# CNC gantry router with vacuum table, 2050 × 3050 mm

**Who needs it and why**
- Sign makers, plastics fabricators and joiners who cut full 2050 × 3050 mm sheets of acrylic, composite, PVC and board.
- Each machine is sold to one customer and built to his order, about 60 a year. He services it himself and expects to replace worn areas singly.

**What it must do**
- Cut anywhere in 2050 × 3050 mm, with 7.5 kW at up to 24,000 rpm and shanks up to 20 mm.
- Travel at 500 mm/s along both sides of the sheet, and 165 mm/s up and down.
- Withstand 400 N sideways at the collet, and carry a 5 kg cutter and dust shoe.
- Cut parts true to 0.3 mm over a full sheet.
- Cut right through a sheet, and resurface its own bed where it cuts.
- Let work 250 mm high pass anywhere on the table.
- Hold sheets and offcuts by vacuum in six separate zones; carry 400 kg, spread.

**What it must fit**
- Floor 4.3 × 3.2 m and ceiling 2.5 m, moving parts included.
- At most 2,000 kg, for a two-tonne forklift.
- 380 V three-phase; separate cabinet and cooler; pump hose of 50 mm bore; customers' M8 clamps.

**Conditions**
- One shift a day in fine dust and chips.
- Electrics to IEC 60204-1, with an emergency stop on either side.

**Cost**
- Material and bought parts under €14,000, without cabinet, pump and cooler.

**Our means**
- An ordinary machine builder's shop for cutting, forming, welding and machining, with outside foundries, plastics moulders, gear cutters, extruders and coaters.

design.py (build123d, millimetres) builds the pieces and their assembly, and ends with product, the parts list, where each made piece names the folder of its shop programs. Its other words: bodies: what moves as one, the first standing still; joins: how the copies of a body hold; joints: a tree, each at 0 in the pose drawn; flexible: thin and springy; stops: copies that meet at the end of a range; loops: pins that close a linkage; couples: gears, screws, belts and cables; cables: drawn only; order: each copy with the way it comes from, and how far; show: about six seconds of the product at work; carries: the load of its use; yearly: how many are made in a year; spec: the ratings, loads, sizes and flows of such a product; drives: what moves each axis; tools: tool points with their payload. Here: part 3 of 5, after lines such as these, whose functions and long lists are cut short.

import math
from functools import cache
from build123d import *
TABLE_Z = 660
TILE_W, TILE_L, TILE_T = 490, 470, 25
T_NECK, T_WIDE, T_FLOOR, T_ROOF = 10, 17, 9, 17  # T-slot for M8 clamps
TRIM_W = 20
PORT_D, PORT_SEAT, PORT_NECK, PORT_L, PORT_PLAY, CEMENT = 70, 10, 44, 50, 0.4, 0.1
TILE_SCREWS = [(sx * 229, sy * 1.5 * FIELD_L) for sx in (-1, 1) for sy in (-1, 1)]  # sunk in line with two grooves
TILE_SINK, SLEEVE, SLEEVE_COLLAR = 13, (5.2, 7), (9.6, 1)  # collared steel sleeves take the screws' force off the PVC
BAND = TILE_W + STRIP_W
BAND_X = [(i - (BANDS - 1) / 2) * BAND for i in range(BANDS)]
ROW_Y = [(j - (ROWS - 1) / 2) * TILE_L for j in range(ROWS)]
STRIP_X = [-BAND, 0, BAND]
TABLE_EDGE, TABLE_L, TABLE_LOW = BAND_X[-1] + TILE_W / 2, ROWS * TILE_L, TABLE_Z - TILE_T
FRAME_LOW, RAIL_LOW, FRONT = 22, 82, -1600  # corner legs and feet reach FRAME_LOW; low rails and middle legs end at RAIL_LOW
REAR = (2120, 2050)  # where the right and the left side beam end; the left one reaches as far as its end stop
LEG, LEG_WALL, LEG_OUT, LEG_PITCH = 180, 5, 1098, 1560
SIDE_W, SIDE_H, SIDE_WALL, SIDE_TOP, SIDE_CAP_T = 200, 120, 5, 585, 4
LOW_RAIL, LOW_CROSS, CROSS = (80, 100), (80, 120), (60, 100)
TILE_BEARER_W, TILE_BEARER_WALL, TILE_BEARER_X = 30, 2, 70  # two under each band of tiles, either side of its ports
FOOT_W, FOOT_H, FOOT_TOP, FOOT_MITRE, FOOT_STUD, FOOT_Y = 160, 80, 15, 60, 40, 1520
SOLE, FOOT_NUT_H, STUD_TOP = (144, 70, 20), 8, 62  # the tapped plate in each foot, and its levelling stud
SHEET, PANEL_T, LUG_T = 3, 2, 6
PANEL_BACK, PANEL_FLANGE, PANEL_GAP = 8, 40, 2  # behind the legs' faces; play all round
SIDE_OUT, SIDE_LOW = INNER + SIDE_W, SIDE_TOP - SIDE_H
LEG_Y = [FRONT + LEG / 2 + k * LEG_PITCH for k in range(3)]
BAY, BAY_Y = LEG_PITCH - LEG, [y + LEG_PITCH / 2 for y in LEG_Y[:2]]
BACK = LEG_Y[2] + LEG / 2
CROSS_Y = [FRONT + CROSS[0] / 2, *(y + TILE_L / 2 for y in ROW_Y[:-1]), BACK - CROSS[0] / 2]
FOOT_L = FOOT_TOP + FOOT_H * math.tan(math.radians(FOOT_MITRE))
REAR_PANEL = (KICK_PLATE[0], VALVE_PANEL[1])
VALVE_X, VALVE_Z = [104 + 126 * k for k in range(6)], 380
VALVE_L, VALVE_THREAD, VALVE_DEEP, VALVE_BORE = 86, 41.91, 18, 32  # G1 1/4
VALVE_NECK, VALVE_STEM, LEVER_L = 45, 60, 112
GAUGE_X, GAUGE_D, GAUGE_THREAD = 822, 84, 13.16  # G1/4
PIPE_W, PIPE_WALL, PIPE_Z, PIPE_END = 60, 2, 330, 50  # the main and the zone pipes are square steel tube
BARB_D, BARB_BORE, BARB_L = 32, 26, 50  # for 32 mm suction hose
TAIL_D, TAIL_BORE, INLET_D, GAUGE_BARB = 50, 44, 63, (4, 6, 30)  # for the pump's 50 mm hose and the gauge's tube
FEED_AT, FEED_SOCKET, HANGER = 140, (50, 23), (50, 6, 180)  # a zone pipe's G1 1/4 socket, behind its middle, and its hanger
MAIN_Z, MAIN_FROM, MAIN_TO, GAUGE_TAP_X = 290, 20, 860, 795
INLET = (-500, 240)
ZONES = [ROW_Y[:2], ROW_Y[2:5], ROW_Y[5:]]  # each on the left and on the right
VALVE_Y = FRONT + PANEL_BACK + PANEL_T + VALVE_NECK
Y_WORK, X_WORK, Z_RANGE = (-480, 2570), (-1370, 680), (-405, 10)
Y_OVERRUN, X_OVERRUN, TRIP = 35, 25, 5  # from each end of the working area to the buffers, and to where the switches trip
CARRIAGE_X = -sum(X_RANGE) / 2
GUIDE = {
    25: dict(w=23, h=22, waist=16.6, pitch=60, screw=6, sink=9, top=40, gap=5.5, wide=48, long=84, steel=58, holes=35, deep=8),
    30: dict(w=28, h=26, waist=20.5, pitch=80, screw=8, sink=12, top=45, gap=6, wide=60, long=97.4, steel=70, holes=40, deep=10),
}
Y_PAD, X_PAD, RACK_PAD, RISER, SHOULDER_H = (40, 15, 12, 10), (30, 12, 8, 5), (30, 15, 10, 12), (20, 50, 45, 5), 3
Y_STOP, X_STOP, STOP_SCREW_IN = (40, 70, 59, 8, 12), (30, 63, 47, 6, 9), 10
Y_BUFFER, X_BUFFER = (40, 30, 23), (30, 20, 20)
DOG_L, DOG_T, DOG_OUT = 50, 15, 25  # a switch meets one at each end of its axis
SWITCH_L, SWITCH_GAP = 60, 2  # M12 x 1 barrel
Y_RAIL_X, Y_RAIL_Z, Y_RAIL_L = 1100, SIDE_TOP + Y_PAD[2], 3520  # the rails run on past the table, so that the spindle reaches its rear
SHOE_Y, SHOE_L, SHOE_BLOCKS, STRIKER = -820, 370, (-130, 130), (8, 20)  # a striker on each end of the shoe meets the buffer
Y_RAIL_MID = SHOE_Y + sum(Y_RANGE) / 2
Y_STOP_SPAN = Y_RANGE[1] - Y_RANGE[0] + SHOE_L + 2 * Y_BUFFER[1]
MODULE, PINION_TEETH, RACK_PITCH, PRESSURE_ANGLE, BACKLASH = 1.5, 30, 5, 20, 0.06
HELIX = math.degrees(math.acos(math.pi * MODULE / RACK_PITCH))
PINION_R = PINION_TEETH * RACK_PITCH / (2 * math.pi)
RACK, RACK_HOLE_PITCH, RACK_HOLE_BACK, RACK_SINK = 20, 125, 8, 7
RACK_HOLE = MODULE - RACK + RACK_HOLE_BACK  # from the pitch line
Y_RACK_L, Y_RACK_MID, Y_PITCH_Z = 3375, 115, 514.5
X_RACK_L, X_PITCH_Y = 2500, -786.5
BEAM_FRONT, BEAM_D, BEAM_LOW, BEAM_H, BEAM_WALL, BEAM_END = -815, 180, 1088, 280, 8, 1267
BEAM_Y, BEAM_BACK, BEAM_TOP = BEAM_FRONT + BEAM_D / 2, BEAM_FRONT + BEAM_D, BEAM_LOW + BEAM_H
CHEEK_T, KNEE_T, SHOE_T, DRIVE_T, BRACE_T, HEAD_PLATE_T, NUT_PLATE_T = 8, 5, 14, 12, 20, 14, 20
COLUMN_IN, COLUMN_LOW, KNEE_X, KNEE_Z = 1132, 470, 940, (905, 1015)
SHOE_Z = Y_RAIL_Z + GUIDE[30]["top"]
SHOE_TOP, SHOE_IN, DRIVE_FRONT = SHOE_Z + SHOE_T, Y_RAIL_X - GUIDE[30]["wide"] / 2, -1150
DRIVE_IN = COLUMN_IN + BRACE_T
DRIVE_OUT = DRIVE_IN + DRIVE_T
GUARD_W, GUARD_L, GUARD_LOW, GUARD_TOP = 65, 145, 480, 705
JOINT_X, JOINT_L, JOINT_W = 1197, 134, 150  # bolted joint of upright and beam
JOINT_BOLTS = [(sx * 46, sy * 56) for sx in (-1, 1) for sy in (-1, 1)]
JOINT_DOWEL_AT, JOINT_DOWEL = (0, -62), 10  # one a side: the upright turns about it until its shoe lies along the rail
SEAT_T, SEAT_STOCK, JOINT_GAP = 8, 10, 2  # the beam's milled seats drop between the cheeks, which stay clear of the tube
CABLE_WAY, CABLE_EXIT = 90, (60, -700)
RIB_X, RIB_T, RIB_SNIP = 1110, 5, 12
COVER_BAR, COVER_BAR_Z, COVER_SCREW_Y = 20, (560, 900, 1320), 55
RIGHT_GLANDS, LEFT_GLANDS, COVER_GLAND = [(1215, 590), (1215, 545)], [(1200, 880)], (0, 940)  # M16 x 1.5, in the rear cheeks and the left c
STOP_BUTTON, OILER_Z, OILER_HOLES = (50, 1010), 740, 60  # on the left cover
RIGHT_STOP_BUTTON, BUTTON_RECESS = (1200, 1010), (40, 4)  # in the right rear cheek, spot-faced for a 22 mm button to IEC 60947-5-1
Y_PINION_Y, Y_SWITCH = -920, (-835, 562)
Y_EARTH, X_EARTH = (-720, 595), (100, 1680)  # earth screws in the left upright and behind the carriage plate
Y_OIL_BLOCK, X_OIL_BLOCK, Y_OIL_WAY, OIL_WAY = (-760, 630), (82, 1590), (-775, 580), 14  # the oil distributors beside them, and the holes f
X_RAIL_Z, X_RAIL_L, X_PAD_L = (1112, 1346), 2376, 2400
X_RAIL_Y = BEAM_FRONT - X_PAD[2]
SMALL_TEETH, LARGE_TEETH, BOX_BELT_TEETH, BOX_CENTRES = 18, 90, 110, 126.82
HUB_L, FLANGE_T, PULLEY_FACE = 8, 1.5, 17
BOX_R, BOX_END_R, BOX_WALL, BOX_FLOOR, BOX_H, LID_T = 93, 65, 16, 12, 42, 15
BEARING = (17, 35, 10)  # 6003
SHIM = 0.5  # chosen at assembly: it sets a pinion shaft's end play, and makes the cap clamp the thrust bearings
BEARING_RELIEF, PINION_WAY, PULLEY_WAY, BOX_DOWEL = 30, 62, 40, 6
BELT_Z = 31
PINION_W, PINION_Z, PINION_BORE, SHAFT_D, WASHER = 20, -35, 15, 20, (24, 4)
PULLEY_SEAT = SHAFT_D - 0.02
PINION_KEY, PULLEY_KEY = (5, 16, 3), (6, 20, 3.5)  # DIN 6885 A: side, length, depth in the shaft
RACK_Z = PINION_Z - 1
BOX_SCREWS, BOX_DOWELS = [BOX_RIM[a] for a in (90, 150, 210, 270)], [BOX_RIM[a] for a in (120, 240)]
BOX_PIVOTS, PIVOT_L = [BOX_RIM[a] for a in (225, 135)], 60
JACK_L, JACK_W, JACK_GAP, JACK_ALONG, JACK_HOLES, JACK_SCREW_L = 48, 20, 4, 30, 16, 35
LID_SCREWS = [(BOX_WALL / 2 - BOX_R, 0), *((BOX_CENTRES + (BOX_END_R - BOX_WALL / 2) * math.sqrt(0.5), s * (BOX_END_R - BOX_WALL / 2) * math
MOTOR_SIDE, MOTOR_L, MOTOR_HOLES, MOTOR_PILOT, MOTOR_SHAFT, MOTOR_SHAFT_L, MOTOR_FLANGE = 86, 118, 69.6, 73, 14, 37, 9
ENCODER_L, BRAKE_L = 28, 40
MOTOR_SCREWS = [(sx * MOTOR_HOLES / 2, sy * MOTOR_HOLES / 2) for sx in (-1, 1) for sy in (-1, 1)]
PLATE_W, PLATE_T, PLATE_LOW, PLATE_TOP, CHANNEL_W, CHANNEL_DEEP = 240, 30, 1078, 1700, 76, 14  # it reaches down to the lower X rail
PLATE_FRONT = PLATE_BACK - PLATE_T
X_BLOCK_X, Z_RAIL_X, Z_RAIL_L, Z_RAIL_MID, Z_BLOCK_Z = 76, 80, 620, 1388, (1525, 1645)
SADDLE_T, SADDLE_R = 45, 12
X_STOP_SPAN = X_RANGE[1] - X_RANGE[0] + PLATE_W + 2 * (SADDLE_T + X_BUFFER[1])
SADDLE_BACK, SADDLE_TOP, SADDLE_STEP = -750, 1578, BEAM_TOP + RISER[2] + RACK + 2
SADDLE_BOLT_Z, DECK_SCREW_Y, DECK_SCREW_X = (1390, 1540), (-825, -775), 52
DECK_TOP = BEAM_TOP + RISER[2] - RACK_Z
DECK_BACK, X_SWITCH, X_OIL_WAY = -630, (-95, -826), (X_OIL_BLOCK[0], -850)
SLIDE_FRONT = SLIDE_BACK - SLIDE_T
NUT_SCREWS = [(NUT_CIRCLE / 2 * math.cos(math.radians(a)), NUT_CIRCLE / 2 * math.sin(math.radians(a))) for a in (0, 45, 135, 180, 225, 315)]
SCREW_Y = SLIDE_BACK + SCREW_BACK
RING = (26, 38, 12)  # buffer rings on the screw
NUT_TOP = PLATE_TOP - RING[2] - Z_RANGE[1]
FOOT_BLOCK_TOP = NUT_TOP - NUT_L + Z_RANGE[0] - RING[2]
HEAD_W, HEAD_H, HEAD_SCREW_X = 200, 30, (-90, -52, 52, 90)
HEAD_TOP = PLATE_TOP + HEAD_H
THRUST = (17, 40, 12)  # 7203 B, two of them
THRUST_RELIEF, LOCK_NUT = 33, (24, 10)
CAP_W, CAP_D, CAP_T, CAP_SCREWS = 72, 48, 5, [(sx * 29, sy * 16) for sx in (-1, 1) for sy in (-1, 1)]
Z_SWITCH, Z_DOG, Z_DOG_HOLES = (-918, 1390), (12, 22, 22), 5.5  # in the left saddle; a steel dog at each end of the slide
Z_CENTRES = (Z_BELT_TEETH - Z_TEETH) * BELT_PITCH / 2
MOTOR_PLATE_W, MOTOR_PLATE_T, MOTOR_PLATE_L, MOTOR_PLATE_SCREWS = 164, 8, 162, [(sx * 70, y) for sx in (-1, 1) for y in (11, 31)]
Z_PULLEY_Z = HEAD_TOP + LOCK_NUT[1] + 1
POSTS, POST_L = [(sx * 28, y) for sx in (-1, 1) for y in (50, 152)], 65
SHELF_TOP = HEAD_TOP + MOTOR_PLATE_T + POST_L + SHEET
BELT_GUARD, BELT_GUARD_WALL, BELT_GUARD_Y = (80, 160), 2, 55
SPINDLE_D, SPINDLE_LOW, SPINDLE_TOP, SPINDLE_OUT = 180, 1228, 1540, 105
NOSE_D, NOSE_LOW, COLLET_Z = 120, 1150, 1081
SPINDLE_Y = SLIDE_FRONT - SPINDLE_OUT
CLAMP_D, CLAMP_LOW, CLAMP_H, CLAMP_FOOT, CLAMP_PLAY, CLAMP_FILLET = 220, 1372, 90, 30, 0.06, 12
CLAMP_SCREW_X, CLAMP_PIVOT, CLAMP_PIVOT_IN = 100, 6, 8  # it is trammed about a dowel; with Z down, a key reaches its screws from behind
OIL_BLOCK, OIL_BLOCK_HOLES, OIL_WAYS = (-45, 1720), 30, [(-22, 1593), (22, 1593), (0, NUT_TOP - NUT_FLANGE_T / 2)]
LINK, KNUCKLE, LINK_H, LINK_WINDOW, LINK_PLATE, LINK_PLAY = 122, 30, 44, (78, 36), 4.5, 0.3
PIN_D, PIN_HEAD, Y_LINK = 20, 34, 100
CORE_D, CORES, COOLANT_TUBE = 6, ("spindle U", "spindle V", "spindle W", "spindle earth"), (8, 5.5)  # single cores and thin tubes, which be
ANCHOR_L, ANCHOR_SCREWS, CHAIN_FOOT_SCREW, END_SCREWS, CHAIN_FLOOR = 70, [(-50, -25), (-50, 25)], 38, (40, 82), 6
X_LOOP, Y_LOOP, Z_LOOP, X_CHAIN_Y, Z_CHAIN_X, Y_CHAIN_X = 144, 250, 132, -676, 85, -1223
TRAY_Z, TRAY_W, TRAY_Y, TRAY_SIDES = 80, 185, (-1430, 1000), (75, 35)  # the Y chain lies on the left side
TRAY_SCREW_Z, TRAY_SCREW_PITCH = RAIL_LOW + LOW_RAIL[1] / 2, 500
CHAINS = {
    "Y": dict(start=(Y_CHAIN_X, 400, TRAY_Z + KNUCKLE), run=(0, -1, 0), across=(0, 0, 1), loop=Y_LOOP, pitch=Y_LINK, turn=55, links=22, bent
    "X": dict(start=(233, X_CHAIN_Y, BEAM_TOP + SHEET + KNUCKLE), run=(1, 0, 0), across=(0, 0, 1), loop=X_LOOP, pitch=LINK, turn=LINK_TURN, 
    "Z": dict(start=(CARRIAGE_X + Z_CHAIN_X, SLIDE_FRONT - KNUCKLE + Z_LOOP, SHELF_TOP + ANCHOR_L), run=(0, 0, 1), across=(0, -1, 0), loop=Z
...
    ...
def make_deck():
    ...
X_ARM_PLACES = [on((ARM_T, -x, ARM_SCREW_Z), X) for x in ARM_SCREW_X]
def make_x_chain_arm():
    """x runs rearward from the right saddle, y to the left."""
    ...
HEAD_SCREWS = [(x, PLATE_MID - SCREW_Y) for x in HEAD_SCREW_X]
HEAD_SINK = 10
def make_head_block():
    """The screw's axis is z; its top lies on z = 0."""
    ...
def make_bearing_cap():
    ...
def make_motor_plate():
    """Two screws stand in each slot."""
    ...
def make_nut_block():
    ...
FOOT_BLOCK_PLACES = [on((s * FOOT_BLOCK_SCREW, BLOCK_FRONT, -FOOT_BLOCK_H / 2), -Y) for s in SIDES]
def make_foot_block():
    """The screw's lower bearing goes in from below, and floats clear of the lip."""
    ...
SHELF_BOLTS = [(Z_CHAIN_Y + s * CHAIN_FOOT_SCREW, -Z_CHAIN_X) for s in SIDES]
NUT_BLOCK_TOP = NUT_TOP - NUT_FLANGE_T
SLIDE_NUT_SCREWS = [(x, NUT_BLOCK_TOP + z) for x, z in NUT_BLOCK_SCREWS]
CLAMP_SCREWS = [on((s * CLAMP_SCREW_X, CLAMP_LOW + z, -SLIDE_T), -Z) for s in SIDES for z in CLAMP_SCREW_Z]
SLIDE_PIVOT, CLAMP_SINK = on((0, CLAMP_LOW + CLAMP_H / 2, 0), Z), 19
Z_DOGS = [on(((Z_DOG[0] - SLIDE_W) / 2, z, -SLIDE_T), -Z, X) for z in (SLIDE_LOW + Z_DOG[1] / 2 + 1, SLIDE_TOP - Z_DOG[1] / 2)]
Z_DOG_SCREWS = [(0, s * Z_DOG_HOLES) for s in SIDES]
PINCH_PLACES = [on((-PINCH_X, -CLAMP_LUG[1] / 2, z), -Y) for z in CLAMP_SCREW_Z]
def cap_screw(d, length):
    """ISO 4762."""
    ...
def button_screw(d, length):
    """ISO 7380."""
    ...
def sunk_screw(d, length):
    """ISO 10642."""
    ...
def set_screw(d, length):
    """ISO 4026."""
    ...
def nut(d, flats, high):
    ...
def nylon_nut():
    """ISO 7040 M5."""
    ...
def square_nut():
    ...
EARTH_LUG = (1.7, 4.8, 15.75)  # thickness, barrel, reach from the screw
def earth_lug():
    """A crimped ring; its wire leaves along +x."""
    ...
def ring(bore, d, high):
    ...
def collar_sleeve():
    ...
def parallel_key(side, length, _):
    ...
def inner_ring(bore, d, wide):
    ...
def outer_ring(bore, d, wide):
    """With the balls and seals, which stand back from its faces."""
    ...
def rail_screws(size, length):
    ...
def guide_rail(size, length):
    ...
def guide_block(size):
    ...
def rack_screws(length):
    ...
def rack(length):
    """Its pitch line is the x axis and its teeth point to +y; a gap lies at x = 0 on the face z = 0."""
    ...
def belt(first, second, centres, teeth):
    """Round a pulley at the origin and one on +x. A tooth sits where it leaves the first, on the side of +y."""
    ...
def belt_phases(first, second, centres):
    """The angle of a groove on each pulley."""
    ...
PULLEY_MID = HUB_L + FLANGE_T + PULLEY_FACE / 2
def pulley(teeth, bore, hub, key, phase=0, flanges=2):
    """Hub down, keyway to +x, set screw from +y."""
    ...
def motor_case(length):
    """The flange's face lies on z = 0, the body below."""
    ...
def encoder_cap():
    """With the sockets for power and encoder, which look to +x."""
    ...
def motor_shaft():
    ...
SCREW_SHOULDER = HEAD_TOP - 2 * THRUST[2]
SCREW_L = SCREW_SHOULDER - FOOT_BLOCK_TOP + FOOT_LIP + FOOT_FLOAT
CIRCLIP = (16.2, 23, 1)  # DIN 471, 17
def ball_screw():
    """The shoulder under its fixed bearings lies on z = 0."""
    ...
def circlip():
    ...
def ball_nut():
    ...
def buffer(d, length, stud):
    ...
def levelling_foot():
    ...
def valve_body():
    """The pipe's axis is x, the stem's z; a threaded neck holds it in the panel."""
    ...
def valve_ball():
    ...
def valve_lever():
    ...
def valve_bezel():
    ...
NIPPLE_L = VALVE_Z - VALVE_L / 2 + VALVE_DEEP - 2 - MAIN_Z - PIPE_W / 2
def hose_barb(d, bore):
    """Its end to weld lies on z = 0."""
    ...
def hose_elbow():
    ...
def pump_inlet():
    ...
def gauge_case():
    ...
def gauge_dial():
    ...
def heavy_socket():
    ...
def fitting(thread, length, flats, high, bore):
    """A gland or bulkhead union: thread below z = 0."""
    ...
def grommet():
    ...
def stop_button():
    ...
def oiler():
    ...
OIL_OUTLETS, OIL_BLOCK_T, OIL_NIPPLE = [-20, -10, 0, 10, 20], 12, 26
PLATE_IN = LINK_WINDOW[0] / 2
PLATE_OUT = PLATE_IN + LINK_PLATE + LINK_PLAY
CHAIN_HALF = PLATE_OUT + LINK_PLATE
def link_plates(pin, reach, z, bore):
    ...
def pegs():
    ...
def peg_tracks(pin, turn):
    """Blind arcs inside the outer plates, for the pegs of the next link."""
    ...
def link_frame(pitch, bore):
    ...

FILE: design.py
def chain_link(chain):
    pitch = chain["pitch"]
    with BuildPart() as link:
        link_frame(pitch, PIN_D + LINK_PLAY)
        block((KNUCKLE + 3, pitch / 2 + 12), (-LINK_H / 2, -LINK_WINDOW[1] / 2), (-PLATE_IN, PLATE_IN))
        pegs()
        peg_tracks(pitch, chain["turn"])
    return link.part


def end_link(short=False):
    """It has a floor to screw down. The short one of the lying chains pivots freely; the long one has pegs, which keep the standing chain upright."""
    window, reach = LINK_WINDOW[1] / 2, END_SCREWS[1] + 8
    with BuildPart() as link:
        if short:
            link_plates(0, reach, PLATE_IN, PIN_D)
        else:
            link_frame(LINK, PIN_D)
            pegs()
        block((END_SCREWS[0] - 8, reach), (window, KNUCKLE), (-PLATE_IN - 1, PLATE_IN + 1))
        counterbored(5, KNUCKLE - window, KNUCKLE - window - CHAIN_FLOOR, [on((u, window, 0), -Y) for u in END_SCREWS])
    return link.part


def chain_pins():
    with BuildPart() as pins:
        for s in SIDES:
            turned([(r, s * z) for r, z in ((0, PLATE_IN), (PIN_D / 2, PLATE_IN), (PIN_D / 2, CHAIN_HALF + 0.2), (PIN_HEAD / 2, CHAIN_HALF + 0.2), (PIN_HEAD / 2 - 1, CHAIN_HALF + 1.7), (0, CHAIN_HALF + 1.7))])
    return pins.part


CHAIN_FOOT_PLACES = [on((CHAIN_FLOOR - ANCHOR_L, s * CHAIN_FOOT_SCREW, 0), X) for s in SIDES]
ANCHOR_PLACES = [on((u, CHAIN_FLOOR - KNUCKLE, w), Y) for u, w in ANCHOR_SCREWS]


def chain_anchor(standing=False):
    """The fixed end: screwed down through its floor, or through its end if the chain stands."""
    with BuildPart() as anchor:
        link_plates(0, -ANCHOR_L, PLATE_OUT, PIN_D + LINK_PLAY)
        peg_tracks(0, CHAINS["X"]["turn"])
        if standing:
            block((-ANCHOR_L, CHAIN_FLOOR - ANCHOR_L), (-CHAIN_FOOT_SCREW - 7, CHAIN_FOOT_SCREW + 7), (-CHAIN_HALF, CHAIN_HALF))
            block((-ANCHOR_L, 0), (-LINK_WINDOW[1] / 2, LINK_WINDOW[1] / 2), (-PLATE_IN, PLATE_IN), Mode.SUBTRACT)
        else:
            block((-ANCHOR_L, -KNUCKLE - 4), (-KNUCKLE, 1 - LINK_H / 2), (-CHAIN_HALF, CHAIN_HALF))
            block((-ANCHOR_L, 0), (CHAIN_FLOOR - KNUCKLE, 0), (-PLATE_IN, PLATE_IN), Mode.SUBTRACT)
        drilled(CLEAR[5], CHAIN_FLOOR, CHAIN_FOOT_PLACES if standing else ANCHOR_PLACES)
    return anchor.part

# ================================================================ where the copies lie
def within(frames, places):
    return [frame * place for frame in frames for place in places]


def lift(z):
    return [Pos(0, 0, z)]


def toward_legs(points):
    """Places on a panel, each with +y toward its own end."""
    return [Pos(x, y) * Rot(0, 0, 180 * (y < 0)) for x, y in points]


def meshed(rack_at, box_at):
    """The rack, shifted along itself by less than a tooth, so that the pinion's teeth lie in its gaps."""
    box = Plane(rack_at.inverse() * box_at)
    tooth = box.origin.X + PINION_R * (math.atan2(box.x_dir.Y, box.x_dir.X) + math.pi / 2) - (PINION_Z - RACK_Z) * math.tan(math.radians(HELIX))
    return rack_at * Pos((tooth + RACK_PITCH / 2) % RACK_PITCH - RACK_PITCH / 2, 0, 0)


def chain_angles(chain, travel=0):
    """The heading of each free link: two straight runs, and between them a few links that turn by equal steps."""
    reach, pitch, bent = chain["reach"] + chain["sense"] * travel, chain["pitch"], chain["bent"]
    straight = chain["links"] - bent
    first = round((straight + reach / pitch) / 2)
    across = (reach + (straight - 2 * first) * pitch, chain["loop"])
    low, high = 0, 2 * math.pi / bent
    while high - low > 1e-9:
        step = (low + high) / 2
        low, high = (step, high) if pitch * math.sin(bent * step / 2) / math.sin(step / 2) > math.hypot(*across) else (low, step)
    middle = math.atan2(across[1], across[0])
    return [0] * first + [math.degrees(middle + (k - (bent - 1) / 2) * step) for k in range(bent)] + [180] * (straight - first)


def chain_places(chain):
    """The anchor, each free link, and the end link."""
    frame, pin = on(chain["start"], Vector(chain["run"]).cross(Vector(chain["across"])), chain["run"]), Vector()
    places = [frame]
    for angle in [*chain_angles(chain), 180]:
        places.append(frame * Pos(pin) * Rot(0, 0, angle))
        pin += (X * chain["pitch"]).rotate(Axis.Z, angle)
    return places


def pads_under(frames, size, y=0):
    """The pad under each rail or rack."""
    return within(frames, [Pos(0, y, -size[2])])


def stops_beyond(rails, size, span, guide):
    """At both ends of each rail, with +x toward the end."""
    return within(rails, [Pos(s * span / 2, pad_middle(size, GUIDE[guide]["w"] / 2)) * Rot(0, 0, 180 * (s < 0)) for s in SIDES])


def dog_travels(work):
    """Where an axis stands when its switch faces the middle of each dog."""
    return work[0] - TRIP - DOG_L / 2, work[1] + TRIP + DOG_L / 2


ALONG_Y, FLIP = Rot(0, 0, 90), Rot(180, 0, 0)
LINKS = {axis: chain_places(chain) for axis, chain in CHAINS.items()}
TILES = [Pos(x, y, TABLE_Z) for x in BAND_X for y in ROW_Y]
FEET = [on((s * LEG_OUT, y, FRAME_LOW), Z, X * s) for y in (-FOOT_Y, FOOT_Y) for s in SIDES]
SIDE_PANELS = [on((s * (LEG_OUT - PANEL_BACK), y, 0), X * -s, Z) for s in SIDES for y in BAY_Y]
FRONT_FACE, REAR_FACE = on((0, FRONT + PANEL_BACK, 0), Y, Z), on((0, BACK - PANEL_BACK, 0), -Y, Z)
STUDS = within([FRONT_FACE, REAR_FACE], toward_legs(panel_studs(REAR_PANEL)))
STRIPS = [Pos(x, 0, TABLE_LOW) * ALONG_Y for x in STRIP_X]
TRIMS = [Pos(s * (TABLE_EDGE + TRIM_W / 2), 0, TABLE_LOW) * ALONG_Y for s in SIDES]
FRONT_TRIM = Pos(0, -(TABLE_L + TRIM_W) / 2, TABLE_LOW)
ZONE_PIPES = [(rows, Pos(s * BAND, (rows[0] + rows[-1]) / 2, PIPE_Z) * ALONG_Y) for rows in ZONES for s in SIDES]
ZONE_FEEDS, MAIN = [at * FEED for _, at in ZONE_PIPES], Pos(MAIN_MID, VALVE_Y, MAIN_Z)
VALVES = [on((x, VALVE_Y, VALVE_Z), -Y, -Z) for x in VALVE_X]
GAUGE = on((GAUGE_X, FRONT + PANEL_BACK, VALVE_Z), -Y, X)
PUMP_INLET = on((INLET[0], BACK - PANEL_BACK, INLET[1]), Y)
TRAY, SOCKET_PLATE = Pos(-LEG_OUT, 0, TRAY_Z), on((-LEG_OUT - TRAY_W / 2, TRAY_Y[1], TRAY_Z + TERMINAL_Z), Y, -X)
TERMINAL_FLANGE = SOCKET_PLATE * Pos(0, 0, -SOCKET_T - TERMINAL[2])
GLAND_PLATE = TERMINAL_FLANGE * Pos(0, 0, -TERMINAL_FLANGE_T - GASKET_T)

SLANT = X.rotate(Axis.Z, BOX_SLANT)
BOXES = [*(on((s * DRIVE_OUT, Y_PINION_Y, Y_PINION_Z), X * s, (0, SLANT.X, SLANT.Y)) for s in SIDES), on((CARRIAGE_X, X_PINION_Y, DECK_TOP), Z, SLANT)]
JACKS = [box * jack_place(flank) for box, flank in zip(BOXES, (1, -1, -1))]
BOX_MOTORS = [on(p.origin, p.z_dir, plugs) for p, plugs in zip(map(Plane, within(BOXES, [BOX_MOTOR])), (Y, Y, X))]
Y_RACKS = [meshed(on((s * (DRIVE_OUT + RACK_Z), Y_RACK_MID, Y_PITCH_Z), X * s, Y * -s), box) for s, box in zip(SIDES, BOXES)]
X_RACK = meshed(Pos(0, X_PITCH_Y, BEAM_TOP + RISER[2]), BOXES[2])
Y_RAILS = [Pos(s * Y_RAIL_X, Y_RAIL_MID, Y_RAIL_Z) * ALONG_Y for s in SIDES]
X_RAILS = [on((0, X_RAIL_Y, z), -Y, X) for z in X_RAIL_Z]
Z_RAILS = [on((CARRIAGE_X + s * Z_RAIL_X, PLATE_FRONT, Z_RAIL_MID), -Y, Z) for s in SIDES]
Y_SEATS = [Pos(s * Y_RAIL_X, Y_RAIL_MID, Y_RAIL_Z) * Rot(0, 0, -90 * s) for s in SIDES]
Y_STOPS, X_STOPS = stops_beyond(Y_SEATS, Y_PAD, Y_STOP_SPAN, 30), stops_beyond(X_RAILS[1:], X_PAD, X_STOP_SPAN, 25)
X_DOG_Y, X_DOG_Z = X_PITCH_Y + RACK_HOLE - RACK_HOLE_BACK - RISER[3], BEAM_TOP + 20
SHOES = [on((s * Y_RAIL_X, SHOE_Y, SHOE_Z), Z, X * s) for s in SIDES]
COVERS = [on((s * BEAM_END, BEAM_Y, 0), X * s, Y * s) for s in SIDES]
JOINTS = [Pos(s * JOINT_X, BEAM_Y, BEAM_LOW - SEAT_T) for s in SIDES]
Y_ARM = Pos(-DRIVE_OUT, Y_ARM_Y, 0) * Rot(0, 0, 180)
PLATE, SLIDE = on((CARRIAGE_X, PLATE_FRONT, 0), -Y, X), on((CARRIAGE_X, SLIDE_FRONT, 0), -Y, X)
X_ARM = Pos(CARRIAGE_X, SADDLE_BACK, 0) * ALONG_Y
SCREW_AXIS, SPINDLE_AXIS = Pos(CARRIAGE_X, SCREW_Y, 0), Pos(CARRIAGE_X, SPINDLE_Y, 0)
HEAD, FOOT_BLOCK, CLAMP = SCREW_AXIS * Pos(0, 0, HEAD_TOP), SCREW_AXIS * Pos(0, 0, FOOT_BLOCK_TOP), SPINDLE_AXIS * Pos(0, 0, CLAMP_LOW)
Z_MOTOR = HEAD * Pos(0, Z_CENTRES, 0) * ALONG_Y
Z_PULLEYS = [SCREW_AXIS * Pos(0, y, Z_PULLEY_Z) * ALONG_Y for y in (0, Z_CENTRES)]
LARGE_PULLEYS = within(BOXES, lift(BELT_Z - PULLEY_MID))
SMALL_PULLEYS = within(BOXES, [BOX_MOTOR * Pos(0, 0, BOX_H + LID_T - BELT_Z - PULLEY_MID)])
BOX_BEARINGS = within(BOXES, lift(BOX_FLOOR - BEARING[2]) + lift(BOX_H))
FOOT_BEARING = SCREW_AXIS * Pos(0, 0, SCREW_SHOULDER - SCREW_L - BEARING[2])
THRUSTS = [HEAD * Pos(0, 0, -k * THRUST[2]) for k in (2, 1)]
SHELF = Pos(CARRIAGE_X, 0, SHELF_TOP) * ALONG_Y
SHOE_HOLES = within(SHOES, level(SHOE_SCREWS, SHOE_T))
# base, gantry, carriage, terminal box; the paint is masked under each ring
EARTHS = [
    on((-LEG_OUT, BAY_Y[1] + TRAY_SCREW_PITCH, TRAY_SCREW_Z), -X, -Y), on((-DRIVE_OUT, *Y_EARTH), -X, Y), PLATE * PLATE_EARTH,
    SOCKET_PLATE * on((*TERMINAL_EARTH, -SOCKET_T), -Z, Y),
]
OIL_BLOCKS = [on((-DRIVE_OUT, *Y_OIL_BLOCK), -X, -Y), PLATE * PLATE_OIL, SLIDE * Pos(*OIL_BLOCK)]
# a switch's face, and how far behind it its nut lies
SWITCHES = [
    *((on((s * (x := SIDE_OUT + DOG_OUT + SWITCH_GAP), *Y_SWITCH), X * s), DRIVE_OUT - x) for s in SIDES),
    (Pos(CARRIAGE_X + X_SWITCH[0], X_SWITCH[1], z := X_DOG_Z + DOG_T / 2 + SWITCH_GAP), DECK_TOP - z),
    (on((CARRIAGE_X - PLATE_W / 2, *Z_SWITCH), -X), SADDLE_T),
]


def saddle_screws(points):
    return [on((CARRIAGE_X + s * (PLATE_W / 2 + SADDLE_T - SADDLE_SINK), y, z), X * s) for s in SIDES for y, z in points]


def set_screws(pulleys, bore):
    return within(pulleys, [on((0, bore / 2 + 6, HUB_L / 2), Y)])


AT = {
    # welded base
    "Corner leg": [Pos(s * (LEG_OUT - LEG / 2), y, FRAME_LOW) for y in LEG_Y[::2] for s in SIDES],
    "Middle leg": [Pos(s * (LEG_OUT - LEG / 2), LEG_Y[1], RAIL_LOW) for s in SIDES],
    "Foot backer": [Pos(s * (LEG_OUT - LOW_RAIL[0] / 2), BACK - LEG - LOW_RAIL[0] / 2, FRAME_LOW) for s in SIDES],
    "Low rail": [Pos(s * (LEG_OUT - LOW_RAIL[0] / 2), y, RAIL_LOW) * ALONG_Y for y in BAY_Y for s in SIDES],
    "Low cross": [Pos(0, FRONT + LOW_CROSS[0] / 2, FRAME_LOW), Pos(0, LEG_Y[1], RAIL_LOW), Pos(0, BACK - LOW_CROSS[0] / 2, FRAME_LOW)],
    "Right beam": [Pos(SIDE_OUT - SIDE_W / 2, (FRONT + REAR[0]) / 2, SIDE_LOW) * ALONG_Y],
    "Left beam": [Pos(SIDE_W / 2 - SIDE_OUT, (FRONT + REAR[1]) / 2, SIDE_LOW) * ALONG_Y],
    "Side cap": [on((s * (SIDE_OUT - SIDE_W / 2), y - way * SIDE_CAP_T, SIDE_TOP - SIDE_H / 2), Y * way, X) for ends, way in (((FRONT, FRONT), -1), (REAR, 1)) for s, y in zip(SIDES, ends)],
    "Cross member": [Pos(0, y, SIDE_TOP - CROSS[1]) for y in CROSS_Y],
    "Bearer": [Pos(x, BEARER_MID, SIDE_TOP) * ALONG_Y for x in STRIP_X],
    "Edge bearer": [Pos(s * EDGE_BEARER_X, 0, SIDE_TOP) * Rot(0, 0, 90 * s) for s in SIDES],
    "Tile bearer": [Pos(x + s * TILE_BEARER_X, BEARER_MID, SIDE_TOP) * ALONG_Y for x in BAND_X for s in SIDES],
    "Y rail pad": pads_under(Y_SEATS, Y_PAD),
    "Y rack pad": pads_under(Y_RACKS, RACK_PAD, RACK_HOLE),
    "Stop pad": Y_STOPS,
    "Foot": FEET,
    "Foot cap": within(FEET, [Pos((FOOT_L + FOOT_TOP) / 2, 0, FOOT_H / 2) * Rot(0, 90 - FOOT_MITRE, 0)]),
    "Foot sole": within(FEET, [Pos(FOOT_STUD, 0, LEG_WALL) * ALONG_Y]),
    "Foot nut": within(FEET, [Pos(FOOT_STUD, 0, -FOOT_NUT_H)]),
    "Levelling foot": within(FEET, [Pos(FOOT_STUD, 0, -FRAME_LOW)]),
    "End stop": Y_STOPS,
    "End stop screw": within(Y_STOPS, level(stop_screws(Y_STOP), Y_STOP[1])),
    "Buffer": within(Y_STOPS, [on((0, 0, Y_STOP[2]), -X)]),
    "Home dog": [
        *(on((s * SIDE_OUT, Y_SWITCH[0] + y, Y_SWITCH[1]), X * s, Y * s) for s in SIDES for y in dog_travels(Y_WORK)),
        *(on((CARRIAGE_X + X_SWITCH[0] + x, X_DOG_Y, X_DOG_Z), -Y, X) for x in dog_travels(X_WORK)),
    ],
    # panels, tray and sockets
    "Side panel": SIDE_PANELS,
    "Valve panel": [FRONT_FACE],
    "Kick plate": [FRONT_FACE],
    "Rear panel": [REAR_FACE],
    "Side lug": within(within(SIDE_PANELS, toward_legs(PANEL_SCREWS)), lift(PANEL_T)),
    "Panel screw": within(SIDE_PANELS, [at * FLIP for at in level(PANEL_SCREWS)]),
    "Stud lug": within(STUDS, lift(PANEL_T)),
    "Panel stud": STUDS,
    "Panel nut": within(STUDS, lift(PANEL_T + LUG_T)),
    "Chain tray": [TRAY],
    "Tray screw": within([TRAY], TRAY_SCREWS),
    "Tray nut": within([TRAY], [at * FLIP for at in level(TRAY_BOLTS, -SHEET)]),
    "Earth lug": EARTHS,
    "Earth washer": within(EARTHS, lift(EARTH_LUG[0])),
    "Earth screw": within(EARTHS, lift(EARTH_LUG[0] + WAVE_WASHER[2])),
    "Socket plate": [SOCKET_PLATE],
    "Terminal box": within([SOCKET_PLATE], lift(-SOCKET_T)),
    "Terminal flange": [TERMINAL_FLANGE],
    "Terminal gasket": within([GLAND_PLATE], lift(GASKET_T)),
    "Gland plate": [GLAND_PLATE],
    "Gland plate screw": within([GLAND_PLATE], [at * FLIP for at in level(TERMINAL_SCREWS, -SHEET)]),
    "Terminal gland": within([GLAND_PLATE], [at * FLIP for at in level(TERMINAL_GLANDS, -SHEET)]),
    "Terminal gland nut": within([GLAND_PLATE], level(TERMINAL_GLANDS)),
    "Socket": within([SOCKET_PLATE], level(SOCKETS)),
    "Socket screw": within([SOCKET_PLATE], level(SOCKET_SCREWS, 4)),
    "Coolant union": within([TRAY], UNION_PLACES),
    "Union nut": within(within([TRAY], UNION_PLACES), [Pos(0, 0, -SHEET) * FLIP]),
    # table
    "Tile": TILES,
    "Tile sleeve": within(TILES, level(TILE_SCREWS, -TILE_T)),
    "Tile screw": within(TILES, level(TILE_SCREWS, SLEEVE_COLLAR[1] - TILE_SINK)),
    "Port": within(TILES, lift(-PORT_SEAT)),
    "Slot strip": STRIPS,
    "Strip screw": within(STRIPS, level([(y, 0) for y in STRIP_SCREW_Y], T_FLOOR)),
    "Side trim": TRIMS,
    "Side trim screw": within(TRIMS, level([(y, 0) for y in ROW_Y], TILE_T)),
    "Front trim": [FRONT_TRIM],
    "Front trim screw": within([FRONT_TRIM], FRONT_TRIM_SCREWS),
    # vacuum
    "End zone pipe": [at for rows, at in ZONE_PIPES if len(rows) == 2],
    "Middle zone pipe": [at for rows, at in ZONE_PIPES if len(rows) == 3],
    "Pipe hanger": [Pos(s * (BAND + (PIPE_W + HANGER[1]) / 2), y + TILE_L / 2, SIDE_TOP - CROSS[1]) * ALONG_Y for rows in ZONES for y in rows[:-1] for s in SIDES],
    "Hose barb": [at * barb for rows, at in ZONE_PIPES for barb in zone_barbs(rows)],
    "Feed socket": ZONE_FEEDS,
    "Pipe cap": [*(at * on(X * (k * zone_pipe_length(rows) / 2), X * k, Y) for rows, at in ZONE_PIPES for k in SIDES), on((MAIN_TO, VALVE_Y, MAIN_Z), X, Y)],
    "Vacuum main": [MAIN],
    "Outlet cap": [on((MAIN_FROM, VALVE_Y, MAIN_Z), -X, Y)],
    "Hose tail": [on((MAIN_FROM - PIPE_WALL, VALVE_Y, MAIN_Z), -X)],
    "Gauge barb": [MAIN * MAIN_TAP],
    "Valve body": VALVES,
    "Valve ball": VALVES,
    "Valve bezel": within(VALVES, lift(VALVE_NECK + PANEL_T)),
    "Valve lever": within(VALVES, lift(VALVE_STEM)),
    "Lever nut": within(VALVES, lift(VALVE_STEM + SHEET)),
    "Valve nipple": within([MAIN], MAIN_NIPPLES),
    "Hose elbow": [*(on((x, VALVE_Y, VALVE_Z + VALVE_L / 2), Z, Y) for x in VALVE_X), *within(ZONE_FEEDS, [on((0, 0, FEED_SOCKET[1]), Z, -X)])],
    "Gauge case": [GAUGE],
    "Gauge dial": within([GAUGE], lift(20)),
    "Gauge nut": [GAUGE * Pos(0, 0, -PANEL_T) * FLIP],
    "Pump inlet": [PUMP_INLET],
    "Inlet nut": [PUMP_INLET * Pos(0, 0, -PANEL_T) * FLIP],
    # Y axis
    "Y rail": Y_RAILS,
    "Y rail screw": within(Y_RAILS, rail_screws(30, Y_RAIL_L)),
    "Y block": within(Y_RAILS, [Pos(SHOE_Y + y - Y_RAIL_MID, 0) for y in SHOE_BLOCKS]),
    "Y rack": Y_RACKS,
    "Y rack screw": within(Y_RACKS, rack_screws(Y_RACK_L)),
    # gantry
    "Shoe": SHOES,
    "Striker": within(SHOES, [Pos(0, s * (SHOE_L - STRIKER[0]) / 2, SHOE_T) for s in SIDES]),
    "Shoe washer": SHOE_HOLES,
    "Shoe screw": within(SHOE_HOLES, lift(SHOE_WASHER[2])),
    "Drive plate": [on((s * (DRIVE_IN + DRIVE_T / 2), 0, 0), X, Y) for s in SIDES],
    "Front cheek": [on((0, BEAM_FRONT + CHEEK_T / 2, 0), Y * -s, X * s) for s in SIDES],
    "Right rear cheek": [on((0, BEAM_BACK - CHEEK_T / 2, 0), -Y, X)],
    "Left rear cheek": [on((0, BEAM_BACK - CHEEK_T / 2, 0), Y, -X)],
    "Knee": [on((0, BEAM_Y, 0), Z, X * s) for s in SIDES],
    "Upright head": JOINTS,
    "Brace": [on((s * (COLUMN_IN + BRACE_T / 2), BEAM_FRONT, SHOE_TOP), X, Y) for s in SIDES],
    "Drive guard": [Pos(s * (DRIVE_OUT + GUARD_W / 2), DRIVE_FRONT, GUARD_TOP) * ALONG_Y for s in SIDES],
    "Cover bar": within(COVERS, level([(0, z) for z in COVER_BAR_Z])),
    "Beam": [Pos(0, BEAM_Y, BEAM_LOW)],
    "Beam rib": [on((s * RIB_X, BEAM_Y, BEAM_LOW + BEAM_H / 2), X * s, Y) for s in SIDES],
    "Nut plate": within(JOINTS, lift(SEAT_T + BEAM_WALL)),
    "Beam seat": within(JOINTS, [FLIP]),
    "X rail pad": pads_under(X_RAILS, X_PAD),
    "X stop pad": X_STOPS,
    "Rack riser": pads_under([X_RACK], RISER, RACK_HOLE),
    "Chain trough": [on((0, X_CHAIN_Y, BEAM_TOP + SHEET), Z, -Y)],
    "Beam bolt": within(JOINTS, [at * FLIP for at in level(JOINT_BOLTS, -HEAD_PLATE_T)]),
    "Beam dowel": within(JOINTS, level([JOINT_DOWEL_AT], SEAT_T - 21)),
    "Right cover": COVERS[:1],
    "Left cover": COVERS[1:],
    "Cover screw": within(COVERS, level(COVER_SCREWS, SHEET)),
    "Gland": [*(on((x, BEAM_BACK, z), Y) for x, z in RIGHT_GLANDS), COVERS[1] * Pos(*COVER_GLAND, SHEET), *(on((-x, BEAM_BACK, z), Y) for x, z in LEFT_GLANDS)],
    "Gland nut": [COVERS[1] * Pos(*COVER_GLAND) * FLIP],
    "Grommet": [Pos(*CABLE_EXIT, BEAM_TOP)],
    "Stop button": [COVERS[1] * Pos(*STOP_BUTTON, SHEET), on((RIGHT_STOP_BUTTON[0], BEAM_BACK - BUTTON_RECESS[1], RIGHT_STOP_BUTTON[1]), Y)],
    "Button nut": [COVERS[1] * Pos(*STOP_BUTTON) * FLIP, on((RIGHT_STOP_BUTTON[0], BEAM_BACK - CHEEK_T, RIGHT_STOP_BUTTON[1]), -Y)],
    "Oiler": [COVERS[1] * Pos(0, OILER_Z, SHEET)],
    "Oiler screw": within(COVERS[1:], level(OILER_SCREWS, SHEET + 4)),
    "Oiler nut": within(COVERS[1:], [at * FLIP for at in level(OILER_SCREWS)]),
    "Y chain arm": [Y_ARM],
    "Y arm screw": within([Y_ARM], Y_ARM_PLACES),
    "Home switch": [at for at, _ in SWITCHES],
    "Switch nut": [at * Pos(0, 0, back) for at, back in SWITCHES],
    # X axis
    "X rail": X_RAILS,
    "X rail screw": within(X_RAILS, rail_screws(25, X_RAIL_L)),
    "X block": within(X_RAILS, [Pos(CARRIAGE_X + s * X_BLOCK_X, 0) for s in SIDES]),
    "X rack": [X_RACK],
    "X rack screw": within([X_RACK], rack_screws(X_RACK_L)),
    "X end stop": X_STOPS,
    "X stop screw": within(X_STOPS, level(stop_screws(X_STOP), X_STOP[1])),
    "X buffer": within(X_STOPS, [on((0, 0, X_STOP[2]), -X)]),
    # belt boxes: right, left, carriage
    "Belt box": BOXES,
    "Box lid": within(BOXES, lift(BOX_H)),
    "Box dowel": within(BOXES, level(BOX_DOWELS, BOX_H - 10)),
    "Lid screw": within(BOXES, level(LID_SCREWS, BOX_H + LID_T)),
    "Box screw": within(BOXES, level(BOX_SCREWS, BOX_H)),
    "Box pivot": [box * Pos(*BOX_PIVOTS[k], -DRIVE_T) for box, k in zip(BOXES, (0, 1, 0))],
    "Jack block": JACKS,
    "Jack block screw": within(JACKS, level(JACK_SCREWS, JACK_W)),
    "Jack screw": within(JACKS, [on((JACK_SCREW_L, 0, JACK_W / 2), X)]),
    "Jack nut": within(JACKS, [JACK_THREAD]),
    "Lid shim": within(BOXES, lift(BOX_H + BEARING[2])),
    "Bearing inner ring": [*BOX_BEARINGS, FOOT_BEARING],
    "Bearing outer ring": [*BOX_BEARINGS, FOOT_BEARING],
    "Pinion shaft": BOXES,
    "Pinion key": within(BOXES, [on(KEYWAYS[0][1], X, Z)]),
    "Pulley key": within(BOXES, [on(KEYWAYS[1][1], X, Z)]),
    "Pinion": within(BOXES, lift(PINION_Z)),
    "End washer": within(BOXES, [Pos(0, 0, PINION_Z) * FLIP]),
    "End screw": within(BOXES, [Pos(0, 0, PINION_Z - WASHER[1]) * FLIP]),
    "Large pulley": LARGE_PULLEYS,
    "Small pulley": SMALL_PULLEYS,
    "Set screw": set_screws(LARGE_PULLEYS, PULLEY_SEAT) + set_screws(SMALL_PULLEYS + Z_PULLEYS, MOTOR_SHAFT),
    "Box belt": within(BOXES, lift(BELT_Z)),
    "Motor case": BOX_MOTORS,
    "Motor encoder": within(BOX_MOTORS, lift(-MOTOR_L)),
    "Motor shaft": within(BOXES, [BOX_MOTOR]),
    "Motor screw": within(BOX_MOTORS, [at * FLIP for at in level(MOTOR_SCREWS, -MOTOR_FLANGE)]),
    "Motor nut": within(BOXES, level(MOTOR_NUTS, BOX_H + NUT_POCKET[2] - SQUARE_NUT[1])),
    # carriage
    "Carriage plate": [PLATE],
    "X block screw": within([PLATE], level(X_BLOCK_SCREWS, -PLATE_SINK)),
    "Deck": [Pos(CARRIAGE_X, 0, DECK_TOP)],
    "Deck screw": within([PLATE], level(DECK_SCREWS, -PLATE_SINK)),
    "Right saddle": [on((CARRIAGE_X + PLATE_W / 2, 0, 0), X, Y)],
    "Left saddle": [on((CARRIAGE_X - PLATE_W / 2, 0, 0), X, Y)],
    "Saddle bolt": saddle_screws([(PLATE_MID, z) for z in SADDLE_BOLT_Z]),
    "Saddle screw": saddle_screws([(y, DECK_MID) for y in DECK_SCREW_Y]),
    "X chain arm": [X_ARM],
    "X arm screw": within([X_ARM], X_ARM_PLACES),
    # Z axis
    "Z rail": Z_RAILS,
    "Z rail screw": within(Z_RAILS, rail_screws(25, Z_RAIL_L)),
    "Z block": within(Z_RAILS, [Pos(z - Z_RAIL_MID, 0) for z in Z_BLOCK_Z]),
    "Head block": [HEAD],
    "Head screw": within([HEAD], level(HEAD_SCREWS, -HEAD_SINK)),
    "Thrust inner ring": THRUSTS,
    "Thrust outer ring": THRUSTS,
    "Thrust shim": within(THRUSTS[:1], lift(-SHIM)),
    "Bearing cap": [HEAD],
    "Cap screw": within([HEAD], level(CAP_SCREWS, CAP_T)),
    "Lock nut": [HEAD],
    "Ball screw": [SCREW_AXIS * Pos(0, 0, SCREW_SHOULDER) * ALONG_Y],
    "Screw key": [Z_PULLEYS[0] * on((MOTOR_SHAFT / 2 - PINION_KEY[2], 0, PULLEY_MID), X, Z)],

    "Ball nut": [SCREW_AXIS * Pos(0, 0, NUT_TOP)],
    "Nut screw": within([SCREW_AXIS], level(NUT_SCREWS, NUT_TOP)),
    "Nut block": [SCREW_AXIS * Pos(0, 0, NUT_BLOCK_TOP)],
    "Foot block": [FOOT_BLOCK],
    "Foot block screw": [FOOT_BLOCK * at * Pos(0, 0, -PLATE_SINK) for at in FOOT_BLOCK_PLACES],
    "Circlip": [FOOT_BEARING * Pos(0, 0, -CIRCLIP[2])],
    "Buffer ring": [FOOT_BLOCK, HEAD * Pos(0, 0, -HEAD_H - RING[2])],
    "Motor plate": [HEAD],
    "Motor plate screw": within([HEAD], level(MOTOR_PLATE_SCREWS, MOTOR_PLATE_T)),
    "Z motor case": [Z_MOTOR],
    "Z motor encoder": within([Z_MOTOR], lift(-MOTOR_L - BRAKE_L)),
    "Z motor shaft": [Z_MOTOR],
    "Z motor screw": within([Z_MOTOR], [at * FLIP for at in level(MOTOR_SCREWS, -MOTOR_FLANGE)]),
    "Z pulley": Z_PULLEYS,
    "Z belt": within(Z_PULLEYS[:1], lift(PULLEY_MID)),
    "Post": within([HEAD], level(POSTS, MOTOR_PLATE_T)),
    "Top bracket": [SHELF],
    "Shelf nut": within([SHELF], [at * FLIP for at in level(SHELF_BOLTS, -SHEET)]),
    "Belt guard": [SCREW_AXIS * Pos(0, BELT_GUARD_Y, SHELF_TOP - SHEET)],
    "Shelf screw": within([SCREW_AXIS], level(POSTS, SHELF_TOP)),
    # slide and spindle
    "Slide plate": [SLIDE],
    "Z block screw": within([SLIDE], level(Z_BLOCK_SCREWS, -SLIDE_SINK)),
    "Nut block screw": within([SLIDE], level(SLIDE_NUT_SCREWS, -SLIDE_SINK)),
    "Z dog": within([SLIDE], Z_DOGS),
    "Z dog screw": within(within([SLIDE], Z_DOGS), level(Z_DOG_SCREWS, Z_DOG[2])),
    "Clamp pivot": [SLIDE * SLIDE_PIVOT * Pos(0, 0, CLAMP_PIVOT_IN - 20)],
    "Spindle clamp": [CLAMP],
    "Clamp screw": [SLIDE * at * Pos(0, 0, -CLAMP_SINK) for at in CLAMP_SCREWS],
    "Pinch screw": within([CLAMP], PINCH_PLACES),
    "Oil block": OIL_BLOCKS,
    "Oil block screw": within(OIL_BLOCKS, level(oil_block_screws(0, 0), OIL_BLOCK_T)),
    "Spindle case": [SPINDLE_AXIS],
    "Spindle cap": [SPINDLE_AXIS * Pos(0, 0, SPINDLE_TOP)],
    "Spindle shaft": [SPINDLE_AXIS],
    "Collet": [SPINDLE_AXIS * Pos(0, 0, COLLET_Z)],
    "Collet nut": [SPINDLE_AXIS * Pos(0, 0, COLLET_Z)],
    "Cutter": [SPINDLE_AXIS * Pos(0, 0, COLLET_Z)],
    # chains: Y, X, Z
    "Chain anchor": [LINKS["Y"][0], LINKS["X"][0]],
    "Chain foot": [LINKS["Z"][0]],
    "Anchor screw": within([LINKS["Y"][0], LINKS["X"][0]], ANCHOR_PLACES) + within([LINKS["Z"][0]], CHAIN_FOOT_PLACES),
    "Y chain link": LINKS["Y"][1:-1],
    "Chain link": LINKS["X"][1:-1] + LINKS["Z"][1:-1],
    "End bracket": [LINKS["Y"][-1], LINKS["X"][-1]],
    "End link": [LINKS["Z"][-1]],
    "Chain pins": [*(at for places in LINKS.values() for at in places[1:-1]), *(places[-1] for places in LINKS.values()), LINKS["Z"][-1] * Pos(LINK, 0)],
    "End link screw": within([places[-1] for places in LINKS.values()], [on((u, KNUCKLE - CHAIN_FLOOR, 0), -Y) for u in END_SCREWS]),
}
PHASES = belt_phases(LARGE_TEETH, SMALL_TEETH, BOX_CENTRES)


def copies(name, piece):
    return [at * piece for at in AT[name]]


if __name__ == "__main__":
    assembly = Compound(children=[
        *copies("Corner leg", make_corner_leg()),  # Corner leg
        *copies("Middle leg", make_middle_leg()),  # Middle leg
        *copies("Foot backer", make_foot_backer()),  # Foot backer
        *copies("Low rail", make_low_rail()),  # Low rail
        *copies("Low cross", make_low_cross()),  # Low cross
        *copies("Right beam", make_right_beam()),  # Right beam
        *copies("Left beam", make_left_beam()),  # Left beam
        *copies("Side cap", make_side_cap()),  # Side cap
        *copies("Cross member", make_cross_member()),  # Cross member
        *copies("Bearer", make_bearer()),  # Bearer
        *copies("Edge bearer", make_edge_bearer()),  # Edge bearer
        *copies("Tile bearer", make_tile_bearer()),  # Tile bearer
        *copies("Y rail pad", make_y_rail_pad()),  # Y rail pad
        *copies("Y rack pad", make_y_rack_pad()),  # Y rack pad
        *copies("Stop pad", make_stop_pad()),  # Stop pad
        *copies("Foot", make_foot()),  # Foot
        *copies("Foot cap", make_foot_cap()),  # Foot cap
        *copies("Foot sole", make_foot_sole()),  # Foot sole
        *copies("Foot nut", nut(16, 24, FOOT_NUT_H)),  # Foot nut
        *copies("Levelling foot", levelling_foot()),  # Levelling foot
        *copies("End stop", make_end_stop()),  # End stop
        *copies("End stop screw", cap_screw(8, 80)),  # End stop screw
        *copies("Buffer", buffer(*Y_BUFFER)),  # Buffer
        *copies("Home dog", make_home_dog()),  # Home dog
        *copies("Side panel", make_side_panel()),  # Side panel
        *copies("Valve panel", make_valve_panel()),  # Valve panel
        *copies("Kick plate", make_kick_plate()),  # Kick plate
        *copies("Rear panel", make_rear_panel()),  # Rear panel
        *copies("Side lug", make_side_lug()),  # Side lug
        *copies("Panel screw", button_screw(6, 10)),  # Panel screw
        *copies("Stud lug", make_stud_lug()),  # Stud lug
        *copies("Panel stud", ring(0, STUD_HOLE, 16)),  # Panel stud
        *copies("Panel nut", nylon_nut()),  # Panel nut
        *copies("Chain tray", make_chain_tray()),  # Chain tray
        *copies("Tray screw", button_screw(5, 10)),  # Tray screw
        *copies("Tray nut", nylon_nut()),  # Tray nut
        *copies("Socket plate", make_socket_plate()),  # Socket plate
        *copies("Terminal box", make_terminal_box()),  # Terminal box
        *copies("Terminal flange", make_terminal_flange()),  # Terminal flange
        *copies("Terminal gasket", make_terminal_gasket()),  # Terminal gasket
        *copies("Gland plate", make_gland_plate()),  # Gland plate
        *copies("Gland plate screw", button_screw(5, 12)),  # Gland plate screw
        *copies("Terminal gland", fitting(*TERMINAL_GLAND)),  # Terminal gland
        *copies("Terminal gland nut", nut(40, 46, 5)),  # Terminal gland nut
        *copies("Earth lug", earth_lug()),  # Earth lug
        *copies("Earth washer", ring(*WAVE_WASHER)),  # Earth washer
        *copies("Earth screw", cap_screw(5, 10)),  # Earth screw
        *copies("Socket", heavy_socket()),  # Socket
        *copies("Socket screw", cap_screw(4, 10)),  # Socket screw
        *copies("Coolant union", fitting(16, 14, 22, 24, COOLANT_TUBE[1])),  # Coolant union
        *copies("Union nut", nut(16, 19, 2.8)),  # Union nut
        *copies("Tile", make_tile()),  # Tile
        *copies("Tile sleeve", collar_sleeve()),  # Tile sleeve
        *copies("Tile screw", cap_screw(5, 20)),  # Tile screw
        *copies("Port", make_port()),  # Port
        *copies("Slot strip", make_slot_strip()),  # Slot strip
        *copies("Strip screw", sunk_screw(6, 16)),  # Strip screw
        *copies("Side trim", make_side_trim()),  # Side trim
        *copies("Side trim screw", sunk_screw(4, 30)),  # Side trim screw
        *copies("Front trim", make_front_trim()),  # Front trim
        *copies("Front trim screw", sunk_screw(4, 30)),  # Front trim screw
        *copies("End zone pipe", make_end_zone_pipe()),  # End zone pipe
        *copies("Middle zone pipe", make_middle_zone_pipe()),  # Middle zone pipe
        *copies("Pipe hanger", make_pipe_hanger()),  # Pipe hanger
        *copies("Hose barb", hose_barb(BARB_D, BARB_BORE)),  # Hose barb
        *copies("Feed socket", ring(VALVE_THREAD, *FEED_SOCKET)),  # Feed socket
        *copies("Pipe cap", make_pipe_cap()),  # Pipe cap
        *copies("Vacuum main", make_vacuum_main()),  # Vacuum main
        *copies("Outlet cap", make_outlet_cap()),  # Outlet cap
        *copies("Hose tail", hose_barb(TAIL_D, TAIL_BORE)),  # Hose tail
        *copies("Gauge barb", ring(*GAUGE_BARB)),  # Gauge barb
        *copies("Valve body", valve_body()),  # Valve body
        *copies("Valve ball", valve_ball()),  # Valve ball
        *copies("Valve bezel", valve_bezel()),  # Valve bezel
        *copies("Valve lever", valve_lever()),  # Valve lever
        *copies("Lever nut", nut(8, 13, 6.8)),  # Lever nut
        *copies("Valve nipple", ring(VALVE_BORE, VALVE_THREAD, NIPPLE_L)),  # Valve nipple
        *copies("Hose elbow", hose_elbow()),  # Hose elbow
        *copies("Gauge case", gauge_case()),  # Gauge case
        *copies("Gauge dial", gauge_dial()),  # Gauge dial
        *copies("Gauge nut", nut(GAUGE_THREAD, 17, 4)),  # Gauge nut
        *copies("Pump inlet", pump_inlet()),  # Pump inlet
        *copies("Inlet nut", nut(INLET_D, 75, 8)),  # Inlet nut
        *copies("Y rail", guide_rail(30, Y_RAIL_L)),  # Y rail
        *copies("Y rail screw", cap_screw(8, 25)),  # Y rail screw
        *copies("Y block", guide_block(30)),  # Y block
        *copies("Y rack", rack(Y_RACK_L)),  # Y rack
        *copies("Y rack screw", cap_screw(6, 20)),  # Y rack screw
        *copies("Shoe", make_shoe()),  # Shoe
        *copies("Striker", make_striker()),  # Striker
        *copies("Shoe washer", ring(*SHOE_WASHER)),  # Shoe washer
        *copies("Shoe screw", cap_screw(8, 25)),  # Shoe screw
        *copies("Drive plate", make_drive_plate()),  # Drive plate
        *copies("Front cheek", make_front_cheek()),  # Front cheek
        *copies("Right rear cheek", make_right_rear_cheek()),  # Right rear cheek
        *copies("Left rear cheek", make_left_rear_cheek()),  # Left rear cheek
        *copies("Knee", make_knee()),  # Knee
        *copies("Upright head", make_upright_head()),  # Upright head
        *copies("Brace", make_brace()),  # Brace
        *copies("Drive guard", make_drive_guard()),  # Drive guard
        *copies("Cover bar", make_cover_bar()),  # Cover bar
        *copies("Beam", make_beam()),  # Beam
        *copies("Beam rib", make_beam_rib()),  # Beam rib
        *copies("Nut plate", make_nut_plate()),  # Nut plate
        *copies("Beam seat", make_beam_seat()),  # Beam seat
        *copies("X rail pad", make_x_rail_pad()),  # X rail pad
        *copies("X stop pad", make_x_stop_pad()),  # X stop pad
        *copies("Rack riser", make_rack_riser()),  # Rack riser
        *copies("Chain trough", make_chain_trough()),  # Chain trough
        *copies("Beam bolt", cap_screw(12, 45)),  # Beam bolt
        *copies("Beam dowel", ring(0, JOINT_DOWEL, 20)),  # Beam dowel
        *copies("Right cover", make_right_cover()),  # Right cover
        *copies("Left cover", make_left_cover()),  # Left cover
        *copies("Cover screw", sunk_screw(4, 12)),  # Cover screw
        *copies("Gland", fitting(16, 8, 20, 22, 10)),  # Gland
        *copies("Gland nut", nut(16, 19, 2.8)),  # Gland nut
        *copies("Grommet", grommet()),  # Grommet
        *copies("Stop button", stop_button()),  # Stop button
        *copies("Button nut", nut(22, 26, 2.5)),  # Button nut
        *copies("Oiler", oiler()),  # Oiler
        *copies("Oiler screw", cap_screw(5, 16)),  # Oiler screw
        *copies("Oiler nut", nylon_nut()),  # Oiler nut
        *copies("Y chain arm", make_y_chain_arm()),  # Y chain arm
        *copies("Y arm screw", button_screw(6, 16)),  # Y arm screw
        *copies("Home switch", ring(0, 12, SWITCH_L)),  # Home switch
        *copies("Switch nut", nut(12, 15, 2.5)),  # Switch nut
        *copies("X rail", guide_rail(25, X_RAIL_L)),  # X rail
        *copies("X rail screw", cap_screw(6, 20)),  # X rail screw
        *copies("X block", guide_block(25)),  # X block
        *copies("X rack", rack(X_RACK_L)),  # X rack
        *copies("X rack screw", cap_screw(6, 20)),  # X rack screw
        *copies("X end stop", make_x_end_stop()),  # X end stop
        *copies("X stop screw", cap_screw(6, 70)),  # X stop screw
        *copies("X buffer", buffer(*X_BUFFER)),  # X buffer
        *copies("Belt box", make_belt_box()),  # Belt box
        *copies("Box lid", make_box_lid()),  # Box lid
        *copies("Box dowel", ring(0, BOX_DOWEL, 20)),  # Box dowel
        *copies("Lid screw", cap_screw(5, 25)),  # Lid screw
        *copies("Box screw", cap_screw(6, 50)),  # Box screw
        *copies("Box pivot", ring(0, BOX_DOWEL, PIVOT_L)),  # Box pivot
        *copies("Jack block", make_jack_block()),  # Jack block
        *copies("Jack block screw", cap_screw(6, 30)),  # Jack block screw
        *copies("Jack screw", set_screw(8, JACK_SCREW_L)),  # Jack screw
        *copies("Jack nut", nut(8, 13, 6.8)),  # Jack nut
        *copies("Lid shim", ring(25, BEARING[1], SHIM)),  # Lid shim
        *copies("Bearing inner ring", inner_ring(*BEARING)),  # Bearing inner ring
        *copies("Bearing outer ring", outer_ring(*BEARING)),  # Bearing outer ring
        *copies("Pinion shaft", make_pinion_shaft()),  # Pinion shaft
        *copies("Pinion key", parallel_key(*PINION_KEY)),  # Pinion key
        *copies("Pulley key", parallel_key(*PULLEY_KEY)),  # Pulley key
        *copies("Pinion", make_pinion()),  # Pinion
        *copies("End washer", make_end_washer()),  # End washer
        *copies("End screw", sunk_screw(5, 12)),  # End screw
        *copies("Large pulley", pulley(LARGE_TEETH, SHAFT_D, 50, PULLEY_KEY, PHASES[0], flanges=1)),  # Large pulley
        *copies("Small pulley", pulley(SMALL_TEETH, MOTOR_SHAFT, 28, PINION_KEY, -PHASES[1], flanges=1)),  # Small pulley
        *copies("Set screw", set_screw(5, 6)),  # Set screw
        *copies("Box belt", belt(LARGE_TEETH, SMALL_TEETH, BOX_CENTRES, BOX_BELT_TEETH)),  # Box belt
        *copies("Motor case", motor_case(MOTOR_L)),  # Motor case
        *copies("Motor encoder", encoder_cap()),  # Motor encoder
        *copies("Motor shaft", motor_shaft()),  # Motor shaft
        *copies("Motor screw", cap_screw(5, 20)),  # Motor screw
        *copies("Motor nut", square_nut()),  # Motor nut
        *copies("Carriage plate", make_carriage_plate()),  # Carriage plate
        *copies("X block screw", cap_screw(6, 25)),  # X block screw
        *copies("Deck", make_deck()),  # Deck
        *copies("Deck screw", cap_screw(5, 30)),  # Deck screw
        *copies("Right saddle", make_right_saddle()),  # Right saddle
        *copies("Left saddle", make_left_saddle()),  # Left saddle
        *copies("Saddle bolt", cap_screw(8, 45)),  # Saddle bolt
        *copies("Saddle screw", cap_screw(5, 40)),  # Saddle screw
        *copies("X chain arm", make_x_chain_arm()),  # X chain arm
        *copies("X arm screw", button_screw(5, 16)),  # X arm screw
        *copies("Z rail", guide_rail(25, Z_RAIL_L)),  # Z rail
        *copies("Z rail screw", cap_screw(6, 25)),  # Z rail screw
        *copies("Z block", guide_block(25)),  # Z block
        *copies("Head block", make_head_block()),  # Head block
        *copies("Head screw", cap_screw(8, 35)),  # Head screw
        *copies("Thrust inner ring", inner_ring(*THRUST)),  # Thrust inner ring
        *copies("Thrust outer ring", outer_ring(*THRUST)),  # Thrust outer ring
        *copies("Thrust shim", ring(28, THRUST[1], SHIM)),  # Thrust shim
        *copies("Bearing cap", make_bearing_cap()),  # Bearing cap
        *copies("Cap screw", cap_screw(4, 12)),  # Cap screw
        *copies("Lock nut", nut(THRUST[0], LOCK_NUT[0] - 2, LOCK_NUT[1])),  # Lock nut
        *copies("Ball screw", ball_screw()),  # Ball screw
        *copies("Screw key", parallel_key(*PINION_KEY)),  # Screw key
        *copies("Ball nut", ball_nut()),  # Ball nut
        *copies("Nut screw", cap_screw(6, 25)),  # Nut screw
        *copies("Nut block", make_nut_block()),  # Nut block
        *copies("Foot block", make_foot_block()),  # Foot block
        *copies("Foot block screw", cap_screw(6, 55)),  # Foot block screw
        *copies("Circlip", circlip()),  # Circlip
        *copies("Buffer ring", ring(*RING)),  # Buffer ring
        *copies("Motor plate", make_motor_plate()),  # Motor plate
        *copies("Motor plate screw", cap_screw(6, 20)),  # Motor plate screw
        *copies("Z motor case", motor_case(MOTOR_L + BRAKE_L)),  # Z motor case
